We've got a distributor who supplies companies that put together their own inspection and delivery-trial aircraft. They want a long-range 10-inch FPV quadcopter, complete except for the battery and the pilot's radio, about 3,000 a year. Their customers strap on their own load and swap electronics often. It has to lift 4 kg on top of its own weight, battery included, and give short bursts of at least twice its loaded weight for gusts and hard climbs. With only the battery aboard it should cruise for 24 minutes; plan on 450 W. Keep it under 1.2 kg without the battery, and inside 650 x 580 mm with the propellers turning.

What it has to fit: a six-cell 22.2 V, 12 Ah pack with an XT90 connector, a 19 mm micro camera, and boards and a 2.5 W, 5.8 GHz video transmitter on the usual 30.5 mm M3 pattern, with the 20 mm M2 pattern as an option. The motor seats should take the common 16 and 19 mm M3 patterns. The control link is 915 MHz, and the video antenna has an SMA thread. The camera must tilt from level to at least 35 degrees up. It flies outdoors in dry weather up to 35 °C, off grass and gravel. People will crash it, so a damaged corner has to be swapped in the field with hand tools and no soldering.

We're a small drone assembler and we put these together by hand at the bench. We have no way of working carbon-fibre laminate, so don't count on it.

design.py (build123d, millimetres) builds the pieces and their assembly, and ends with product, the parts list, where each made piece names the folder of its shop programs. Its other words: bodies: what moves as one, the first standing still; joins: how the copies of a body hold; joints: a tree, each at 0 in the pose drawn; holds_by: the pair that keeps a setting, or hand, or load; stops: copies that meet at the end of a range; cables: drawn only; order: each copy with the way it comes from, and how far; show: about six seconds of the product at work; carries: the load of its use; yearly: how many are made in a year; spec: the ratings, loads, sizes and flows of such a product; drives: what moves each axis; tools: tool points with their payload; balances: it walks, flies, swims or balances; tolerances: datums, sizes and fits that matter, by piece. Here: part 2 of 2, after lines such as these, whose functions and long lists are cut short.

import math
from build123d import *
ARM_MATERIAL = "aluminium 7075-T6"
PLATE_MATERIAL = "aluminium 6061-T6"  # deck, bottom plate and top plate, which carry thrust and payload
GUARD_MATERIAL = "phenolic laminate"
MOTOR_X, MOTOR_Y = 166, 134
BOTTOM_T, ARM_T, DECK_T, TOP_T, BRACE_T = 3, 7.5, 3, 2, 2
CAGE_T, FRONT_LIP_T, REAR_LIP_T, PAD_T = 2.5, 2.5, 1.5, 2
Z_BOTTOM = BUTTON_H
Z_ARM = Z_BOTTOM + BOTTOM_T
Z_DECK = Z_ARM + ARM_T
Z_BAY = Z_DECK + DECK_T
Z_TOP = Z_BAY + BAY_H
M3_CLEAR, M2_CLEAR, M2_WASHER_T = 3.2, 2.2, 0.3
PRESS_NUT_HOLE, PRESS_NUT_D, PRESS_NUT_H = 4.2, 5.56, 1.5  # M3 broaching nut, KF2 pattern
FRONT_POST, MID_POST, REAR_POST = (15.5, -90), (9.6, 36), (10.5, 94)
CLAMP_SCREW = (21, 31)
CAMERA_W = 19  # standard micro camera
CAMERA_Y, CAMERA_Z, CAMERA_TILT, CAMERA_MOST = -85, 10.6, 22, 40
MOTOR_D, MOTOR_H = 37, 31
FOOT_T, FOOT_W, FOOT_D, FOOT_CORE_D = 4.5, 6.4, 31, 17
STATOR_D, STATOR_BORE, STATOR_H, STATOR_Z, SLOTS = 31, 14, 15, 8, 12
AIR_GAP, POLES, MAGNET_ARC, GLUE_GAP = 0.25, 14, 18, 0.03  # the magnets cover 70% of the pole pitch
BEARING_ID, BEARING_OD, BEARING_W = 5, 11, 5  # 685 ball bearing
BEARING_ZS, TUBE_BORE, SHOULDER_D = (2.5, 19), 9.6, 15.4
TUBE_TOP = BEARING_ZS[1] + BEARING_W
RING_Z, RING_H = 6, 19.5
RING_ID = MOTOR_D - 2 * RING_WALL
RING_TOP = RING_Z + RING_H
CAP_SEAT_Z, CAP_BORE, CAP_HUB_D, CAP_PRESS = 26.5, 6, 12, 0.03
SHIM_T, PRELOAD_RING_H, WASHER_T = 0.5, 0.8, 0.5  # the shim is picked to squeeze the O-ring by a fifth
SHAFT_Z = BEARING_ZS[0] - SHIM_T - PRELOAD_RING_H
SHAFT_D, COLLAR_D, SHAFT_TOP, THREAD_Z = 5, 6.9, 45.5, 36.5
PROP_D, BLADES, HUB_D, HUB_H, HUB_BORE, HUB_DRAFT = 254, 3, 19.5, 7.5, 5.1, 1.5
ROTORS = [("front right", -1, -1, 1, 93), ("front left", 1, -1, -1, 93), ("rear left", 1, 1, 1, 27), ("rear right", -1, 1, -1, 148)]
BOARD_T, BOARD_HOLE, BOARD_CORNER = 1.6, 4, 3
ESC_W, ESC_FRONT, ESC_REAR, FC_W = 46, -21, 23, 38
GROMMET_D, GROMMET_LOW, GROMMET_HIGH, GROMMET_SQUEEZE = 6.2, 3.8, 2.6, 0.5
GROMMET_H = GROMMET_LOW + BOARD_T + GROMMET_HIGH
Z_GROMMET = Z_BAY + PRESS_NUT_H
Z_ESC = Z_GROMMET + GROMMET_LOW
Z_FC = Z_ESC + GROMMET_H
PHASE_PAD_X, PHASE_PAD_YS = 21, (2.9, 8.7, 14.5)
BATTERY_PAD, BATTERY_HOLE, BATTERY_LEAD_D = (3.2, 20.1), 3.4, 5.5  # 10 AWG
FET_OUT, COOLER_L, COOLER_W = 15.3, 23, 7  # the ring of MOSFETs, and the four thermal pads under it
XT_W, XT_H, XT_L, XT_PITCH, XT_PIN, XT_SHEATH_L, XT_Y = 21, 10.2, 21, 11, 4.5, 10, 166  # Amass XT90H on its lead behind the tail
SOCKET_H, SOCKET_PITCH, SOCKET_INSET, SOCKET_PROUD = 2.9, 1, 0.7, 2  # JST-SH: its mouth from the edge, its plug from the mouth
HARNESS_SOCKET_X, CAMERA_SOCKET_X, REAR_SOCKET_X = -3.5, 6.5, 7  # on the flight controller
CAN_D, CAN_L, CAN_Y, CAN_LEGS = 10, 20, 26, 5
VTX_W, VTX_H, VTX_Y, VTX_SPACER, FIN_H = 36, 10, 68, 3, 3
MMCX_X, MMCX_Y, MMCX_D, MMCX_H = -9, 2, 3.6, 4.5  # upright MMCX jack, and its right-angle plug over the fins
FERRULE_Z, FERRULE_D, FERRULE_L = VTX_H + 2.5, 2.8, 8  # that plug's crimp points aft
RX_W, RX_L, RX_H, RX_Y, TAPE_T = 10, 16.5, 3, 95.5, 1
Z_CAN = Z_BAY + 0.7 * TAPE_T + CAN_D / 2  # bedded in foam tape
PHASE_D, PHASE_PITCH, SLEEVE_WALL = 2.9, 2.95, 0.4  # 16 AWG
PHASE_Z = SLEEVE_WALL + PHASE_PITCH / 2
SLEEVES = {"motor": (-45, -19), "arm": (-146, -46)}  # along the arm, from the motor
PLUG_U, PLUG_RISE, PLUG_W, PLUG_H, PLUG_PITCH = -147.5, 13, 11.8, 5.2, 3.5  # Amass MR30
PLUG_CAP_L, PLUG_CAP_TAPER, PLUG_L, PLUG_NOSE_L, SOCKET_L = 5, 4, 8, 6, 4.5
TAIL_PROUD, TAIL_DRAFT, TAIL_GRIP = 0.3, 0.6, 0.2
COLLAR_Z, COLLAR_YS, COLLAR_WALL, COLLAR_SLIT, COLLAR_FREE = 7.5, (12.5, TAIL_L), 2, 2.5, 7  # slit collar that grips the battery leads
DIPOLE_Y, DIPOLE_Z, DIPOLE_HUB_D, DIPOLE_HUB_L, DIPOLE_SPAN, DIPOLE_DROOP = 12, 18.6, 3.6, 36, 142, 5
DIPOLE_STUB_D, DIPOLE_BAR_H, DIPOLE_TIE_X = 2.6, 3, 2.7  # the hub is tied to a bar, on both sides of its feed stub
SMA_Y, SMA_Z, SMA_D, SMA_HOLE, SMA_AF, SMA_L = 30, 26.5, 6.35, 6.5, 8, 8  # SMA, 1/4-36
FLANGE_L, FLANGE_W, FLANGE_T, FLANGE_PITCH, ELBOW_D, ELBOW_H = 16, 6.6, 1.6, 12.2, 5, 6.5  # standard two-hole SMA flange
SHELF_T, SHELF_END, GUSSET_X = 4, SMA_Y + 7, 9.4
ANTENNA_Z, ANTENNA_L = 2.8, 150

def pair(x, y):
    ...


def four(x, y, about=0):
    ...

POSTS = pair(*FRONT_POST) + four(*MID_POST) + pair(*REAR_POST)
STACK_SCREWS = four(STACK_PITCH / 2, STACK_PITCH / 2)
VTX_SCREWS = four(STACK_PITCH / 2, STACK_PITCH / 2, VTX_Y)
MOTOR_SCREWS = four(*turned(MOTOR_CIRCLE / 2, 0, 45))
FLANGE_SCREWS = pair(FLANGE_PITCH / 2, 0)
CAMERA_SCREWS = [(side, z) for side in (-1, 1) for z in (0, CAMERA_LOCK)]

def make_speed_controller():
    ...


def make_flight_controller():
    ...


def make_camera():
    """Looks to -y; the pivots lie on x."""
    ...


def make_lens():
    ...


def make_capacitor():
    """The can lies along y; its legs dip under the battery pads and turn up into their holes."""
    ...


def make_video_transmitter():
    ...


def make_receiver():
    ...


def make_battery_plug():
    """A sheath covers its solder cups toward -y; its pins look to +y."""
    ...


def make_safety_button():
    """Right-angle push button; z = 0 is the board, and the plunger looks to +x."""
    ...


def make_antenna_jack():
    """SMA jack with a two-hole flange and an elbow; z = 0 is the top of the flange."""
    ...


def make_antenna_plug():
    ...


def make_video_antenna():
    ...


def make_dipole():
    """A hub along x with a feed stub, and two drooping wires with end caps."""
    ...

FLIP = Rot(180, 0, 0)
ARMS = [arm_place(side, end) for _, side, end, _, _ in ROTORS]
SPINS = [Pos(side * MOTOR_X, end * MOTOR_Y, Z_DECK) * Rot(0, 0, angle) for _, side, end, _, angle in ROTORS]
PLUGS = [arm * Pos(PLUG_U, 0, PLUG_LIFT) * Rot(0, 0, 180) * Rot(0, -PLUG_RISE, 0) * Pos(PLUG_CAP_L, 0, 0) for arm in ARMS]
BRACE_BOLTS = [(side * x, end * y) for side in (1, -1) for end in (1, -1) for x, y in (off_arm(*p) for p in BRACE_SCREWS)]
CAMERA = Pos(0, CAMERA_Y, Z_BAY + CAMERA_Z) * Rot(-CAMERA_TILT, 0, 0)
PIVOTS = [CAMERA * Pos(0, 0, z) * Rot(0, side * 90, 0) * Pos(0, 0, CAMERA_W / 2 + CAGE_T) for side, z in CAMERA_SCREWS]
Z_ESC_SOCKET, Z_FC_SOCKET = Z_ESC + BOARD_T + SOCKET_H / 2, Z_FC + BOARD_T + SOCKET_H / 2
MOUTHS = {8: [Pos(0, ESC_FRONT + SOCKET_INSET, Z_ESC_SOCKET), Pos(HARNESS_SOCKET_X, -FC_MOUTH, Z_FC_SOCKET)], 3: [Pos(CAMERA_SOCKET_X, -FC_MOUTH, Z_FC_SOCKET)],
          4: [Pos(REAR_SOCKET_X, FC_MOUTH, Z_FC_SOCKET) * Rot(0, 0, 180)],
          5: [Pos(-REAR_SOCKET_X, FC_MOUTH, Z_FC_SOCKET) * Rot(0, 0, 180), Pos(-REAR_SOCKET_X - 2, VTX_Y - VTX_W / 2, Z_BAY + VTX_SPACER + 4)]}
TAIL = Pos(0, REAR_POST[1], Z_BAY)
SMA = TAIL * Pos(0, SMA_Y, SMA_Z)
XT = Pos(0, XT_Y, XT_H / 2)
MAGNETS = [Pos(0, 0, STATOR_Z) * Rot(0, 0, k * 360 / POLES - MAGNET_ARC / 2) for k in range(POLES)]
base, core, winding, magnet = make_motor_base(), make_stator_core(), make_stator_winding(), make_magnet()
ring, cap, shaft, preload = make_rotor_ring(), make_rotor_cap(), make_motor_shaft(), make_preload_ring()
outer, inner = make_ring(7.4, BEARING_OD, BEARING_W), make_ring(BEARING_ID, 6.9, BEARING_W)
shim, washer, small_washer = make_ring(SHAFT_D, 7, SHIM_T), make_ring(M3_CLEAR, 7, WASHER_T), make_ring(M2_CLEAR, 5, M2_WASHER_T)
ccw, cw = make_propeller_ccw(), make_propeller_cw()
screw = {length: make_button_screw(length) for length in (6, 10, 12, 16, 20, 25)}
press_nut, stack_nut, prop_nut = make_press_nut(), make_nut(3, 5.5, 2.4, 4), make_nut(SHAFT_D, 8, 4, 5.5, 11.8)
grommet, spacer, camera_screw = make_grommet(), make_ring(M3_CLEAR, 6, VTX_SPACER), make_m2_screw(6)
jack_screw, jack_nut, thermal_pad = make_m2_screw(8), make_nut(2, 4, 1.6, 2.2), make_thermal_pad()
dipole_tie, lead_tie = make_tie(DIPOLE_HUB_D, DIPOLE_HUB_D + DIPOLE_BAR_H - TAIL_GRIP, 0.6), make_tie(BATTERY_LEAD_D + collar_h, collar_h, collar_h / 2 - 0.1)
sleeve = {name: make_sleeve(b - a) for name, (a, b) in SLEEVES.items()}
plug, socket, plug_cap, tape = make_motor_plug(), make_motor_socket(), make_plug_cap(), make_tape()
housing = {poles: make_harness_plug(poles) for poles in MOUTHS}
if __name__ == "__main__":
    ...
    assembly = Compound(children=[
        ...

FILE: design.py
        *[Pos(x, y, Z_BAY) * press_nut for x, y in four(*CLAMP_SCREW) + STACK_SCREWS],  # Press nut
        *[Pos(x, y, Z_ARM - BRACE_T) * FLIP * press_nut for x, y in BRACE_BOLTS],  # Press nut
        *[Pos(x, y, Z_BOTTOM) * FLIP * screw[16] for x, y in four(*CLAMP_SCREW)],  # Arm screw, thread lock
        *[Pos(x, y, Z_BOTTOM) * FLIP * screw[20] for x, y in four(*MID_POST)],  # Standoff screw, thread lock
        *[Pos(x, y, Z_DECK - FRONT_LIP_T) * FLIP * screw[10] for x, y in pair(*FRONT_POST)],  # Lip screw, thread lock
        *[Pos(x, y, Z_DECK - REAR_LIP_T) * FLIP * screw[10] for x, y in pair(*REAR_POST)],  # Lip screw, thread lock
        *[Pos(x, y, Z_DECK) * screw[12] for x, y in BRACE_BOLTS],  # Brace screw, thread lock
        *[Pos(x, y, Z_TOP + TOP_T) * screw[6] for x, y in POSTS],  # Top screw, thread lock
        *[at * base for at in ARMS],  # Motor base
        *[at * Pos(x, y, -ARM_T) * FLIP * screw[12] for at in ARMS for x, y in MOTOR_SCREWS],  # Motor screw, thread lock
        *[at * Pos(0, 0, STATOR_Z) * core for at in ARMS],  # Stator core
        *[at * Pos(0, 0, STATOR_Z) * winding for at in ARMS],  # Stator winding
        *[at * Pos(0, 0, z) * outer for at in ARMS for z in BEARING_ZS],  # Bearing outer ring
        *[at * Pos(0, 0, z) * inner for at in SPINS for z in BEARING_ZS],  # Bearing inner ring
        *[at * shaft for at in SPINS],  # Motor shaft
        *[at * cap for at in SPINS],  # Rotor cap
        *[at * Pos(0, 0, RING_Z) * ring for at in SPINS],  # Rotor ring
        *[at * place * magnet for at in SPINS for place in MAGNETS[0::2]],  # Rotor magnet, north in
        *[at * place * magnet for at in SPINS for place in MAGNETS[1::2]],  # Rotor magnet, south in
        *[at * Pos(0, 0, SHAFT_Z + PRELOAD_RING_H) * shim for at in SPINS],  # Shim
        *[at * Pos(0, 0, SHAFT_Z + PRELOAD_RING_H / 2) * preload for at in SPINS],  # Preload ring
        *[at * Pos(0, 0, SHAFT_Z - WASHER_T) * washer for at in SPINS],  # End washer
        *[at * Pos(0, 0, SHAFT_Z - WASHER_T) * FLIP * screw[6] for at in SPINS],  # End screw, thread lock
        *[at * Pos(0, 0, MOTOR_H) * ccw for at, r in zip(SPINS, ROTORS) if r[3] > 0],  # Propeller CCW
        *[at * Pos(0, 0, MOTOR_H) * cw for at, r in zip(SPINS, ROTORS) if r[3] < 0],  # Propeller CW
        *[at * Pos(0, 0, MOTOR_H + HUB_H) * prop_nut for at in SPINS],  # Propeller locknut
        *[at * Pos(SLEEVES["motor"][0], 0, 0) * sleeve["motor"] for at in ARMS],  # Motor sleeve
        *[at * Pos(SLEEVES["arm"][0], 0, 0) * sleeve["arm"] for at in ARMS],  # Arm sleeve
        *[at * plug for at in PLUGS],  # Motor plug
        *[at * Pos(PLUG_L, 0, 0) * socket for at in PLUGS],  # Motor socket
        *[at * end * plug_cap for at in PLUGS for end in (Rot(0, 0, 180), Pos(PLUG_L + SOCKET_L, 0, 0))],  # Plug cap
        *[Pos(x, y, Z_DECK) * FLIP * screw[25] for x, y in STACK_SCREWS],  # Stack screw, thread lock
        *[Pos(x, y, Z_GROMMET + k * GROMMET_H) * grommet for k in (0, 1) for x, y in STACK_SCREWS],  # Grommet
        *[Rot(0, 0, 90 * k) * Pos(FET_OUT, 0, Z_BAY) * thermal_pad for k in range(4)],  # Thermal pad
        Pos(0, 0, Z_ESC) * make_speed_controller(),  # Speed controller-1
        Pos(0, 0, Z_FC) * make_flight_controller(),  # Flight controller-1
        Pos(FC_W / 2, 0, Z_FC + BOARD_T) * make_safety_button(),  # Safety button-1
        *[Pos(x, y, Z_GROMMET + 2 * GROMMET_H - GROMMET_SQUEEZE) * stack_nut for x, y in STACK_SCREWS],  # Stack locknut
        Pos(0, CAN_Y, Z_CAN) * make_capacitor(),  # Capacitor-1
        *[Pos(x, y, Z_BAY) * spacer for x, y in VTX_SCREWS],  # Spacer
        Pos(0, VTX_Y, Z_BAY + VTX_SPACER) * make_video_transmitter(),  # Video transmitter-1
        *[Pos(x, y, Z_DECK) * FLIP * screw[10] for x, y in VTX_SCREWS],  # Transmitter screw, thread lock
        *[Pos(0, y, Z_BAY) * tape for y in (RX_Y, CAN_Y + CAN_L / 2)],  # Foam tape
        Pos(0, RX_Y, Z_BAY + TAPE_T) * make_receiver(),  # Receiver-1
        *[at * housing[8] for at in MOUTHS[8]],  # Stack plug
        *[at * housing[3] for at in MOUTHS[3]],  # Camera plug
        *[at * housing[4] for at in MOUTHS[4]],  # Radio plug
        *[at * housing[5] for at in MOUTHS[5]],  # Video plug
        XT * make_battery_plug(),  # Battery plug-1
        TAIL * Pos(0, COLLAR_YS[1] - COLLAR_FREE / 2, COLLAR_Z) * Plane.XZ.location * lead_tie,  # Lead tie-1
        TAIL * Pos(0, DIPOLE_Y, DIPOLE_Z) * make_dipole(),  # Dipole antenna-1
        *[TAIL * Pos(x, y, DIPOLE_Z - (DIPOLE_BAR_H - TAIL_GRIP) / 2) * Plane.YZ.location * dipole_tie for x, y in pair(DIPOLE_TIE_X, DIPOLE_Y)],  # Dipole tie
        SMA * make_antenna_jack(),  # Antenna jack-1
        *[SMA * Pos(x, y, 0) * jack_screw for x, y in FLANGE_SCREWS],  # Jack screw
        *[SMA * Pos(x, y, -SHELF_T + TAIL_GRIP) * FLIP * small_washer for x, y in FLANGE_SCREWS],  # Jack washer
        *[SMA * Pos(x, y, -SHELF_T + TAIL_GRIP - M2_WASHER_T) * FLIP * jack_nut for x, y in FLANGE_SCREWS],  # Jack locknut
        SMA * Pos(0, 0, ANTENNA_Z) * make_antenna_plug(),  # Antenna plug-1
        SMA * Pos(0, 0, ANTENNA_Z) * make_video_antenna(),  # Video antenna-1
        CAMERA * make_camera(),  # Camera-1
        CAMERA * Plane.XZ.location * make_lens(),  # Camera lens-1
        *[at * small_washer for at in PIVOTS],  # Camera washer
        *[at * Pos(0, 0, M2_WASHER_T) * camera_screw for at in PIVOTS],  # Camera screw, nylon patch
    ])


# ================================================================ product
def copies(name, first, count=1):
    return [f"{name}-{k}" for k in range(first, first + count)]


def of_motor(k, name, each=1):
    """The copies of a piece that belong to rotor k, counted from 0."""
    return copies(name, k * each + 1, each)


def propeller_of(k):
    return f"Propeller {'CCW' if ROTORS[k][3] > 0 else 'CW'}-{k // 2 + 1}"


def made(folder, material, finish):
    return {"folder": folder, "material": material, "finish": finish}


def bought(name, finish, material=None, grams=None, **more):
    return {"bought": name, "finish": finish, **({"material": material, "grams": grams} if material else {}), **more}


def thread(male, d, pitch, start, end):
    return {"male": male, "d": d, "pitch": pitch, "from": list(start), "to": list(end)}


def put(names, way=None, travel=30, **more):
    return {"put": [names] if isinstance(names, str) else names, **({"from": [round(v, 4) for v in way], "travel": travel} if way else {}), **more}


def direction(at, way):
    return tuple(Vector(tuple((at * Pos(way)).position)) - at.position)


def point(at, place, way, body="frame"):
    """A point of a cable, from the coordinates of the place `at`."""
    return [body, [round(v, 2) for v in (at * Pos(place)).position], [round(v, 3) for v in direction(at, Vector(way).normalized())]]


def cable(d, colour, *through):
    return {"d": d, "finish": f"{colour} plastic", "through": list(through)}


HERE = Pos(0, 0, 0)
ABOVE, BELOW = (0, 0, 1), (0, 0, -1)
CARBON, DARK_ALUMINIUM, BLACK_STEEL, BLACK_ALUMINIUM = "#2b2b2c plastic", "#2b2b2c anodised", "blackened steel", "#1c1c1e anodised"
SMA_PITCH = 25.4 / 36
STATOR_NAME = "wound stator 3115 of a brushless motor, 12 slots, 900 KV, 25 V 60 A"
PLUG_NAME, ANTENNA_NAME = "Amass MR30 motor plug and socket, 3 poles", "5.8 GHz RHCP antenna 150 mm with SMA plug"
CAMERA_NAME, JACK_NAME = "micro FPV camera 19 x 19 mm, 1200 TVL, 5 V 0.6 W", "SMA jack with a two-hole flange, on an MMCX pigtail"
POLARITIES = ("north in", "south in")


def magnets_of(k, polarities=POLARITIES):
    return [magnet for polarity in polarities for magnet in of_motor(k, f"Rotor magnet, {polarity}", POLES // 2)]


def motor_steps(k):
    one = lambda name: of_motor(k, name)
    rings = list(zip(of_motor(k, "Bearing outer ring", 2), of_motor(k, "Bearing inner ring", 2)))
    return [{"group": f"stator {k + 1}", "steps": [put(one("Stator core") + one("Stator winding"))]},
            {"group": f"rotor {k + 1}", "steps": [put(one("Rotor cap")), put(one("Motor shaft"), BELOW), put(one("Rotor ring"), BELOW, 10),
                                                  *[put(magnets_of(k, [polarity]), BELOW, 22) for polarity in POLARITIES]]},
            {"group": f"motor {k + 1}", "steps": [put(one("Motor base")), put(list(rings[0]), BELOW, 12), put(list(rings[1]), ABOVE, 10),
                                                  put(f"@stator {k + 1}", ABOVE, 22), put(f"@rotor {k + 1}", ABOVE), put(one("Shim"), BELOW, 8),
                                                  put(one("Preload ring"), BELOW, 8), put(one("End washer"), BELOW, 8), put(one("End screw, thread lock"), BELOW, 12)]}]


def plug_of(k):
    return of_motor(k, "Motor plug") + of_motor(k, "Motor socket") + of_motor(k, "Plug cap", 2)


def phase_leads(k):
    """Three leads from the winding to the plug, and three from the socket to the speed controller."""
    _, side, end, _, _ = ROTORS[k]
    arm, plug, leads = ARMS[k], PLUGS[k], []
    quarter = lambda x, y, z, way: point(HERE, (side * x, end * y, z), (side * way[0], end * way[1], way[2]))
    on_pad = Z_ESC + BOARD_T + PHASE_D / 2
    over, joint = on_pad + 1.6, PHASE_PAD_X - 0.6
    tails = [[quarter(22, 28, on_pad + 0.2, (-0.45, -1, 0.1)), quarter(PHASE_PAD_X, PHASE_PAD_YS[2] + 1, on_pad, (0, -1, 0))],
             [quarter(15.4, 24.8, over, (-1, -1, 0)), quarter(10.6, 16.2, over, (0, -1, 0)), quarter(joint, PHASE_PAD_YS[1] - 1, on_pad + 0.6, (1, -0.2, -0.15))],
             [quarter(13.2, 27, over, (-1, -1, 0)), quarter(7.6, 15.5, over, (0, -1, 0)), quarter(joint, PHASE_PAD_YS[0], on_pad + 0.6, (1, 0, -0.15))]]
    for n, tail in zip((-1, 0, 1), tails):
        v, cup = n * side * end * PHASE_PITCH, -n * side * end * PLUG_PITCH
        leads.append(cable(PHASE_D, "black", point(arm, (-10.6, v, STATOR_Z - 3.2), (-1, 0, -0.6)), point(arm, (SLEEVES["motor"][1] + 0.5, v, PHASE_Z), (-1, 0, 0)),
                           point(arm, (SLEEVES["arm"][0], v, PHASE_Z), (-1, 0, 0)), point(plug, (0, cup, 0), (1, 0, 0))))
        leads.append(cable(PHASE_D, "black", point(plug, (PLUG_L + SOCKET_L, cup, 0), (1, 0, 0)), point(plug, (PLUG_L + SOCKET_L + PLUG_CAP_L, cup, 0), (1, 0, 0)), *tail))
    return leads


def battery_lead(side, colour):
    """From its pad over the transmitter and through the tail mount's collar to the plug."""
    (x, y), close = BATTERY_PAD, side * BATTERY_LEAD_D / 2
    return cable(BATTERY_LEAD_D, colour, point(HERE, (side * x, y + 1.2, Z_ESC + BOARD_T + 2.9), (0, 1, 0.65)), point(HERE, (side * x, 42, 38), (0, 1, 0.65)),
                 point(HERE, (side * x, 63, Z_TOP - 4.5), AFT), point(HERE, (close, 85, 35), (0, 1, -1)),
                 *(point(TAIL, (close, at, COLLAR_Z), AFT) for at in COLLAR_YS),
                 *(point(XT, (side * XT_PITCH / 2, at, 0), AFT) for at in (-XT_SHEATH_L, 0)))


def harness(colours, *way):
    """Wires of 30 AWG side by side along x, through (x, y, z, direction, body)."""
    return [cable(0.8, colour, *(point(HERE, (x + (n - (len(colours) - 1) / 2) * SOCKET_PITCH, y, z), *rest) for x, y, z, *rest in way)) for n, colour in enumerate(colours)]


STACK_BACKS, (CAMERA_BACK,), (RADIO_BACK,), VIDEO_BACKS = ([(at * Pos(0, -SOCKET_PROUD, 0)).position for at in MOUTHS[poles]] for poles in (8, 3, 4, 5))
CAMERA_SOCKET = (CAMERA * Pos(0, 6.5, 5.5)).position
AFT, AHEAD = (0, 1, 0), (0, -1, 0)

product = {
    "name": "Long-range 10-inch FPV quadcopter",
    "yearly": 3000,
    "pieces": {
        "Deck": made("deck", PLATE_MATERIAL, DARK_ALUMINIUM),
        "Arm": made("arm", ARM_MATERIAL, DARK_ALUMINIUM),
        "Bottom plate": made("bottom_plate", PLATE_MATERIAL, DARK_ALUMINIUM),
        "Top plate": made("top_plate", PLATE_MATERIAL, "#3a3a3b anodised"),
        "Brace": made("brace", GUARD_MATERIAL, "#3a3a3b plastic"),
        "Camera plate": made("camera_plate", GUARD_MATERIAL, CARBON),
        "Front lip": made("front_lip", GUARD_MATERIAL, CARBON),
        "Rear lip": made("rear_lip", GUARD_MATERIAL, CARBON),
        "Standoff": made("standoff", "aluminium 6061-T6", BLACK_ALUMINIUM),
        "Battery pad": made("battery_pad", "rubber EPDM", "#262626 rubber"),
        "Tail mount": made("tail_mount", "TPU", "#1a1a1a plastic"),  # Shore 95 A
        "Motor base": made("motor_base", "aluminium 6061-T6", BLACK_ALUMINIUM),
        "Rotor cap": made("rotor_cap", "aluminium 7075-T6", BLACK_ALUMINIUM),
        "Rotor ring": made("rotor_ring", "mild steel S235", "#232325 paint"),
        "Motor shaft": made("motor_shaft", "stainless steel 420", "stainless steel"),
        "Propeller CCW": made("propeller_ccw", "PA6-GF30", "#3c3c3d plastic"),
        "Propeller CW": made("propeller_cw", "PA6-GF30", "#3c3c3d plastic"),
        "Speed controller": made("speed_controller", "FR4", "black plastic"),
        "Flight controller": made("flight_controller", "FR4", "black plastic"),
        "Safety button": bought("right-angle push button 7 x 7 x 4 with a 6 mm plunger", "red plastic", "PA6", 0.4),
        "Stator core": bought(STATOR_NAME, "#39423b paint", "electrical steel M270-35A", 36),
        "Stator winding": bought(STATOR_NAME, "copper", "copper", 19),
        **{f"Rotor magnet, {polarity}": bought(f"arc magnet N52H 15 x 5.1 x 1.2, nickel plated, {polarity}", "nickel", "neodymium", 0.7) for polarity in POLARITIES},
        "Bearing outer ring": {"bought": "BEARING 685"},
        "Bearing inner ring": {"bought": "BEARING 685"},
        "Shim": bought("shim ring 5 x 7 x 0.5", "stainless steel", "stainless steel 304", 0.1),
        "Preload ring": bought("ORING 5x1", "black rubber"),
        "End washer": {"bought": "ISO7089 M3"},
        "End screw, thread lock": bought("ISO7380 M3x6", BLACK_STEEL),
        "Motor screw, thread lock": bought("ISO7380 M3x12", BLACK_STEEL),
        "Propeller locknut": bought("flanged nylon-insert locknut M5, low", BLACK_STEEL, "steel", 1.8, threads=[thread(False, 5, 0.8, (0, 0, 0), (0, 0, 5.5))]),
        "Press nut": bought("knurled broaching nut KF2-M3", "zinc steel", "steel", 0.3, threads=[thread(False, 3, 0.5, (0, 0, -PRESS_NUT_H), (0, 0, PRESS_NUT_H))]),
        "Arm screw, thread lock": bought("ISO7380 M3x16", BLACK_STEEL),
        "Standoff screw, thread lock": bought("ISO7380 M3x20", BLACK_STEEL),
        "Lip screw, thread lock": bought("ISO7380 M3x10", BLACK_STEEL),
        "Brace screw, thread lock": bought("ISO7380 M3x12", BLACK_STEEL),
        "Top screw, thread lock": bought("ISO7380 M3x6", BLACK_STEEL),
        "Transmitter screw, thread lock": bought("ISO7380 M3x10", BLACK_STEEL),
        "Stack screw, thread lock": bought("ISO7380 M3x25", BLACK_STEEL),
        "Stack locknut": bought("ISO10511 M3", BLACK_STEEL),
        "Grommet": bought("damping grommet M3 x 8 for a 4 mm hole", "black rubber", "silicone", 0.2),
        "Spacer": bought("spacer 3.2 x 6 x 3", BLACK_ALUMINIUM, "aluminium 6061-T6", 0.2),
        "Camera screw, nylon patch": bought("ISO4762 M2x6", BLACK_STEEL),
        "Camera washer": bought("ISO7089 M2", BLACK_STEEL),
        "Motor sleeve": bought("heat-shrink sleeve 8 mm, 26 long", "#202021 plastic", "polyolefin", 0.3),
        "Arm sleeve": bought("heat-shrink sleeve 8 mm, 100 long", "#303032 plastic", "polyolefin", 1),
        "Motor plug": bought(PLUG_NAME, "#f0b83c plastic", "PA6", 0.9),
        "Motor socket": bought(PLUG_NAME, "#f0b83c plastic", "PA6", 1),
        "Plug cap": bought(PLUG_NAME, "#58585a plastic", "PA6", 0.2),
        **{name: bought(f"JST-SH plug, {poles} poles, 1 A", "#efece2 plastic", "PBT", 0.1) for name, poles in (("Stack plug", 8), ("Camera plug", 3), ("Radio plug", 4), ("Video plug", 5))},
        "Capacitor": bought("electrolytic capacitor 1000 uF 35 V, low ESR, 10 x 20", "#202428 plastic", "aluminium", 3),
        "Battery plug": bought("Amass XT90H male plug, 90 A, for a 6S pack of 22.2 V 12 Ah", "#f0b83c plastic", "PA6", 8),
        **{name: bought("cable tie 2.5 x 100, UV black", "black plastic", "PA6", 0.2) for name in ("Lead tie", "Dipole tie")},
        "Thermal pad": bought("putty-type thermal pad 23 x 7 x 5.5, 6 W/m K, adhesive on one side", "#55585c rubber", "silicone", 2.6),
        "Video transmitter": bought("5.8 GHz video transmitter 2.5 W with heat sink and upright MMCX socket, 7 to 36 V", BLACK_ALUMINIUM, "aluminium 6061-T6", 22,
                                    threads=[thread(False, 3, 0.5, (x, y, 0), (x, y, 5.5)) for x, y in STACK_SCREWS]),
        "Receiver": bought("915 MHz radio receiver in a sleeve, 5 V 0.3 W", "#24384a plastic", "FR4", 0.8),
        "Foam tape": bought("double-sided foam tape, 1 mm", "grey plastic", "foam", 0.1),
        "Dipole antenna": bought("915 MHz T dipole antenna", "black plastic", "TPE", 3.5),
        "Antenna jack": bought(JACK_NAME, "gold", "brass", 3, threads=[thread(True, SMA_D, SMA_PITCH, (0, 0, 0), (0, 0, SMA_L))]),
        "Jack screw": bought("ISO4762 M2x8", BLACK_STEEL),
        "Jack washer": bought("ISO7089 M2", BLACK_STEEL),
        "Jack locknut": bought("ISO10511 M2", BLACK_STEEL),
        "Antenna plug": bought(ANTENNA_NAME, "#ddd6b4 paint", "brass", 2.5, threads=[thread(False, SMA_D, SMA_PITCH, (0, 0, 0), (0, 0, SMA_L - ANTENNA_Z))]),
        "Video antenna": bought(ANTENNA_NAME, "black plastic", "PC", 8),
        "Camera": bought(CAMERA_NAME, "#161618 plastic", "ABS", 8,  # its threads are brass inserts
                         threads=[thread(False, 2, 0.4, (s * CAMERA_W / 2, 0, z), (s * (CAMERA_W / 2 - 4.5), 0, z)) for s, z in CAMERA_SCREWS]),
        "Camera lens": bought(CAMERA_NAME, "#141826 plastic", "glass", 0.5),
    },
    "bodies": {
        "frame": ["Deck-1"],
        **{f"{r[0]} rotor": [propeller_of(k), *magnets_of(k), *of_motor(k, "Bearing inner ring", 2),
                             *(f"{name}-{k + 1}" for name in ("Motor shaft", "Rotor cap", "Rotor ring", "Shim", "Preload ring", "End washer",
                                                              "End screw, thread lock", "Propeller locknut"))] for k, r in enumerate(ROTORS)},
        "camera": ["Camera-1", "Camera lens-1", *copies("Camera screw, nylon patch", 1, 4), *copies("Camera washer", 1, 4)],
    },
    "joins": [
        *[[nut, "Deck-1", "press"] for nut in copies("Press nut", 1, 8)],
        *[[nut, f"Brace-{n // 4 + 1}", "press"] for n, nut in enumerate(copies("Press nut", 9, 8))],
        *[[f"{a}-{k + 1}", f"{b}-{k + 1}", how] for k in range(4) for a, b, how in (
            ("Stator core", "Motor base", "glue"), ("Motor shaft", "Rotor cap", "press"),
            ("Rotor ring", "Rotor cap", "press"),  # pressed and bonded
            ("Motor sleeve", "Arm", "glue"), ("Arm sleeve", "Arm", "glue"))],  # stuck down with double-sided tape
        *[[ring, f"Motor base-{k + 1}", "press"] for k in range(4) for ring in of_motor(k, "Bearing outer ring", 2)],  # with retaining compound
        *[[magnet, f"Rotor ring-{k + 1}", "glue"] for k in range(4) for magnet in magnets_of(k)],
        ["Battery pad-1", "Top plate-1", "glue"],
        ["Capacitor-1", "Speed controller-1", "solder"],
        ["Safety button-1", "Flight controller-1", "solder"],
        *[[tape, "Deck-1", "glue"] for tape in copies("Foam tape", 1, 2)],
        ["Capacitor-1", "Foam tape-2", "glue"],
        ["Receiver-1", "Foam tape-1", "glue"],
        *[[pad, "Deck-1", "glue"] for pad in copies("Thermal pad", 1, 4)],
        ["Dipole antenna-1", "Tail mount-1", "snap"],
        *[[tie, "Tail mount-1", "tie"] for tie in ("Lead tie-1", *copies("Dipole tie", 1, 2))],
    ],
    "joints": [
        *[{"name": f"{name} rotor", "type": "hinge", "on": "frame", "moves": f"{name} rotor", "at": [side * MOTOR_X, end * MOTOR_Y, Z_DECK + TUBE_TOP], "axis": [0, 0, 1]}
          for name, side, end, _, _ in ROTORS],
        {"name": "camera tilt", "type": "hinge", "on": "frame", "moves": "camera", "at": [0, CAMERA_Y, Z_BAY + CAMERA_Z], "axis": [-1, 0, 0],
         "range": [-CAMERA_TILT, CAMERA_MOST - CAMERA_TILT], "holds_by": ["Camera-1", "Camera plate-1"]},
    ],
    "stops": [{"joint": "camera tilt", "at": at, "between": ["Camera screw, nylon patch-2", "Camera plate-1"]} for at in (-CAMERA_TILT, CAMERA_MOST - CAMERA_TILT)],
    # 900 KV gives 0.0106 N m an ampere: 0.3 N m at 28 A, 0.64 N m at 60 A; 14,000 rpm under its propeller
    "drives": [{"joint": f"{r[0]} rotor", "by": [f"Stator core-{k + 1}", f"Rotor ring-{k + 1}"], "rated": 0.3, "peak": 0.64, "speed": 84000} for k, r in enumerate(ROTORS)],
    # The pilot straps pack and load round the top plate; the pad only keeps them from sliding, and the straps are left out
    "tools": [{"on": "Battery pad-1", "at": [0, 0, Z_TOP + TOP_T + PAD_T], "payload_kg": 4}],
    "carries": [{"on": ["Battery pad-1"], "newtons": 40}],
    "balances": True,
    # VBAT 22.2 V (25.2 full): the pilot's 6S pack, XT90, two 10 AWG leads, the speed controller's pads and capacitor
    # The pack gives 41 A in hover with 4 kg (8,000 rpm) and 66 A at the rated torque (9,400 rpm); all four at their peak would ask 200 to 240 A
    # Two 0.2 mOhm 6 W shunts take 2.9 W each at 240 A and read to 325 A; by them the flight controller limits the pack to 90 A
    # Each motor: its own bridge of six 100 A MOSFETs, three 16 AWG leads through an MR30 plug; no brake, and back EMF in place of an encoder
    # A lead conducts for two thirds of the time: 17 A rms in that hover and 49 A at the peak, which are 0.2 W and 1.7 W in a contact of 0.7 mOhm
    # The speed controller loses 14 W in that hover and 25 W at the rated torque, through four thermal pads into deck and arms: 25 and 45 K of rise
    # 10 V 0.1 A and 3.3 V 0.05 A, both by step-down on the speed controller: four gate drivers, four processors and the current amplifier
    # Eight-wire harness to the flight controller: ground, VBAT 1 A, four throttle signals, current and a second ground
    # 5 V 0.8 A, step-down on the flight controller: camera (three wires), receiver (four wires); 3.3 V 0.3 A from it: processor, gyro, barometer, video overlay
    # Video transmitter: VBAT 0.6 A, two grounds, video and control (five wires, so that its plug fits no other socket); coaxial leads to both antennas
    # There is no stop button, fuse or propeller guard: the receiver's disarm signal, or its silence, cuts the drives, and the XT90 is the main switch
    # After power-up and each disarming the drives stay locked until 10 s after a press of the safety button
    "cables": [
        *[lead for k in range(4) for lead in phase_leads(k)],
        battery_lead(1, "red"), battery_lead(-1, "black"),
        *harness(["black", "red", "white", "white", "white", "white", "yellow", "black"], (*STACK_BACKS[0], AHEAD),
                 (HARNESS_SOCKET_X / 2, ESC_FRONT - 6, (Z_ESC_SOCKET + Z_FC_SOCKET) / 2, (-0.3, 0, 1)), (*STACK_BACKS[1], AFT)),
        *harness(["red", "black", "yellow"], (*CAMERA_BACK, AHEAD), (1.5, -42, Z_FC + 8, (-0.1, -1, 0)), (0, -64, Z_FC + 1, (0, -1, -0.3)),
                 (*CAMERA_SOCKET, direction(CAMERA, AHEAD), "camera")),
        *harness(["red", "black", "yellow", "black", "green"], (*VIDEO_BACKS[0], (-0.6, 1, 0)), (-15.5, 35, Z_FC - 1, (0, 1, -0.5)), (*VIDEO_BACKS[1], AFT)),
        *harness(["red", "black", "white", "green"], (*RADIO_BACK, (0.6, 1, 0)), (15, 35, Z_FC - 3, (0, 1, -0.8)),
                 (9, 49, Z_BAY + 1.5, (-0.3, 1, 0)), (0, RX_Y - RX_L / 2, Z_BAY + TAPE_T + 1, AFT)),
        cable(1.8, "black", point(HERE, (MMCX_X, VTX_Y + MMCX_Y + FERRULE_L, Z_BAY + VTX_SPACER + FERRULE_Z), AFT), point(TAIL, (-7.5, -7, 19), (0.4, 1, 0.55)),
              point(TAIL, (-3.5, -1, 21), (0.7, 1, 0.1)), point(TAIL, (0, DIPOLE_Y, DIPOLE_Z + 2.8), AFT), point(SMA, (0, -ELBOW_D / 2, -SHELF_T - 2.2), AFT)),
        cable(1.1, "black", point(TAIL, (0, DIPOLE_Y - 4, DIPOLE_Z), AHEAD), point(TAIL, (3.8, -1, 20.5), (0.7, -1, 0)), point(TAIL, (7, -6.6, 16), BELOW),
              point(TAIL, (7, -6.6, 9), BELOW), point(HERE, (3, RX_Y - RX_L / 2 + 1.5, Z_BAY + TAPE_T + RX_H + 0.5), (-1, 0.3, -0.2))),
    ],
    "order": [
        put("Deck-1"),
        put(copies("Press nut", 1, 8), ABOVE, 5),
        put(copies("Stack screw, thread lock", 1, 4), BELOW),
        *[put(arm, BELOW, 12) for arm in copies("Arm", 1, 4)],
        put("Bottom plate-1", BELOW, 10),
        put(copies("Arm screw, thread lock", 1, 4), BELOW),
        put(copies("Standoff", 1, 8), ABOVE, 10),
        put(copies("Standoff screw, thread lock", 1, 4), BELOW),
        put(["Front lip-1", "Rear lip-1"], BELOW, 10),
        put(copies("Lip screw, thread lock", 1, 4), BELOW),
        *[step for n in (0, 1) for step in ({"group": f"brace {n + 1}", "steps": [put(f"Brace-{n + 1}"), put(copies("Press nut", 9 + 4 * n, 4), BELOW, 5)]},
                                            put(f"@brace {n + 1}", BELOW, 10))],
        put(copies("Brace screw, thread lock", 1, 8), ABOVE),
        *[step for k in range(4) for step in (*motor_steps(k), put(f"@motor {k + 1}", ABOVE, 10))],  # each rotor is balanced before it goes in
        put(copies("Motor screw, thread lock", 1, 16), BELOW),
        put(copies("Motor sleeve", 1, 4) + copies("Arm sleeve", 1, 4), ABOVE, 10),  # shrunk on the leads before the plug is soldered
        put(copies("Foam tape", 1, 2) + copies("Thermal pad", 1, 4), ABOVE, 40),
        {"group": "speed controller", "steps": [put("Speed controller-1"), put(copies("Grommet", 1, 4), BELOW, 10), put("Capacitor-1", BELOW, 12)]},
        put("@speed controller", ABOVE, 45),
        *[put(plug_of(k), ABOVE, 20) for k in range(4)],
        {"group": "flight controller", "steps": [put("Flight controller-1"), put("Safety button-1", ABOVE, 10), put(copies("Grommet", 5, 4), BELOW, 10)]},
        put("@flight controller", ABOVE, 35),
        put(copies("Stack locknut", 1, 4), ABOVE, 20),
        put("Receiver-1", ABOVE, 40),
        put(copies("Spacer", 1, 4), ABOVE, 10),
        put("Video transmitter-1", ABOVE, 40),
        put(copies("Transmitter screw, thread lock", 1, 4), BELOW),
        put([*copies("Stack plug", 1, 2), "Camera plug-1", "Video plug-2"], AHEAD, 4),
        put(["Video plug-1", "Radio plug-1"], AFT, 4),
        {"group": "tail", "steps": [put("Tail mount-1"), put("Dipole antenna-1", AFT, 35), put(copies("Dipole tie", 1, 2), in_place="tied"),
                                    put("Antenna jack-1", ABOVE, 20), put(copies("Jack screw", 1, 2), ABOVE, 15),
                                    put(copies("Jack washer", 1, 2), BELOW, 8), put(copies("Jack locknut", 1, 2), BELOW, 8)]},
        put("@tail", ABOVE, 40),  # the battery leads spring into the collar through its slit
        put("Battery plug-1", AFT),
        put("Lead tie-1", in_place="tied"),
        put(["Antenna plug-1", "Video antenna-1"], ABOVE, 15),
        {"group": "cage", "steps": [put(["Camera-1", "Camera lens-1"]), put("Camera plate-1", (-1, 0, 0), 10), put("Camera plate-2", (1, 0, 0), 10),
                                    *[put(copies(name, n, 2), (side, 0, 0), 10) for name in ("Camera washer", "Camera screw, nylon patch") for n, side in ((1, -1), (3, 1))]]},
        put("@cage", ABOVE, 45),
        put("Top plate-1", ABOVE, 10),
        put(copies("Top screw, thread lock", 1, 8), ABOVE, 10),
        put("Battery pad-1", ABOVE, 10),
        put([propeller_of(k) for k in range(4)], ABOVE, 20),
        put(copies("Propeller locknut", 1, 4), ABOVE, 12),
    ],

    "show": [
        {"move": {"camera tilt": -CAMERA_TILT}, "seconds": 0.6},
        {"move": {"camera tilt": CAMERA_MOST - CAMERA_TILT}, "seconds": 0.9},
        {"move": {f"{r[0]} rotor": r[3] * 360 for r in ROTORS}, "seconds": 1.5, "steady": True},
        {"move": {"camera tilt": 0, **{f"{r[0]} rotor": r[3] * 2520 for r in ROTORS}}, "seconds": 3, "steady": True},
    ],
    "tolerances": {
        "Motor base": {"general": "ISO 2768-mK", "datums": [[FOOT_CORE_D / 2 - 1, 0, 0], [0, 0, BEARING_ZS[0] + 1]],
                       "features": [{"at": [0, 0, z + BEARING_W / 2], "size": "JS6", "position": 0.02, "ra": 0.8} for z in BEARING_ZS]
                       + [{"at": [STATOR_BORE / 2, 0, STATOR_Z + 5], "size": "h7", "position": 0.03}]},
        "Motor shaft": {"general": "ISO 2768-fH", "datums": [[(COLLAR_D + BEARING_ID) / 4, 0, TUBE_TOP], [BEARING_ID / 2, 0, TUBE_TOP - 2]],
                        "features": [{"at": [d / 2, 0, z], "size": "h5", "ra": 0.4} for d, z in ((BEARING_ID, TUBE_TOP - 2), (CAP_BORE, CAP_SEAT_Z + 2))]},
        "Rotor cap": {"general": "ISO 2768-mK", "datums": [[(COLLAR_D + CAP_BORE) / 4, 0, CAP_SEAT_Z], [0, 0, CAP_SEAT_Z + 2]],
                      "features": [{"at": [0, 0, CAP_SEAT_Z + 2], "size": "H6"}, {"at": [RING_ID / 2, 0, RING_TOP - 1], "size": "h6", "position": 0.03}]},
        "Rotor ring": {"general": "ISO 2768-mK", "datums": [[(MOTOR_D + RING_ID) / 4, 0, RING_H], [0, 0, RING_H - 1]], "features": [{"at": [0, 0, RING_H - 1], "size": "H6"}]},
    },
    "spec": {
        "grams": 1140,
        "volts": 22.2, "watts": 450, "run_hours": 0.4, "use": "outdoor", "rpm": 14000,  # power and time in cruise, with the pack alone
        "loads": [{"on": "Motor base-1", "newtons": 35, "way": [0, 0, 1], "at": [-MOTOR_X, -MOTOR_Y, Z_DECK + FOOT_T]}],  # one rotor's full thrust, a burst; 13 N in hover
    },
}
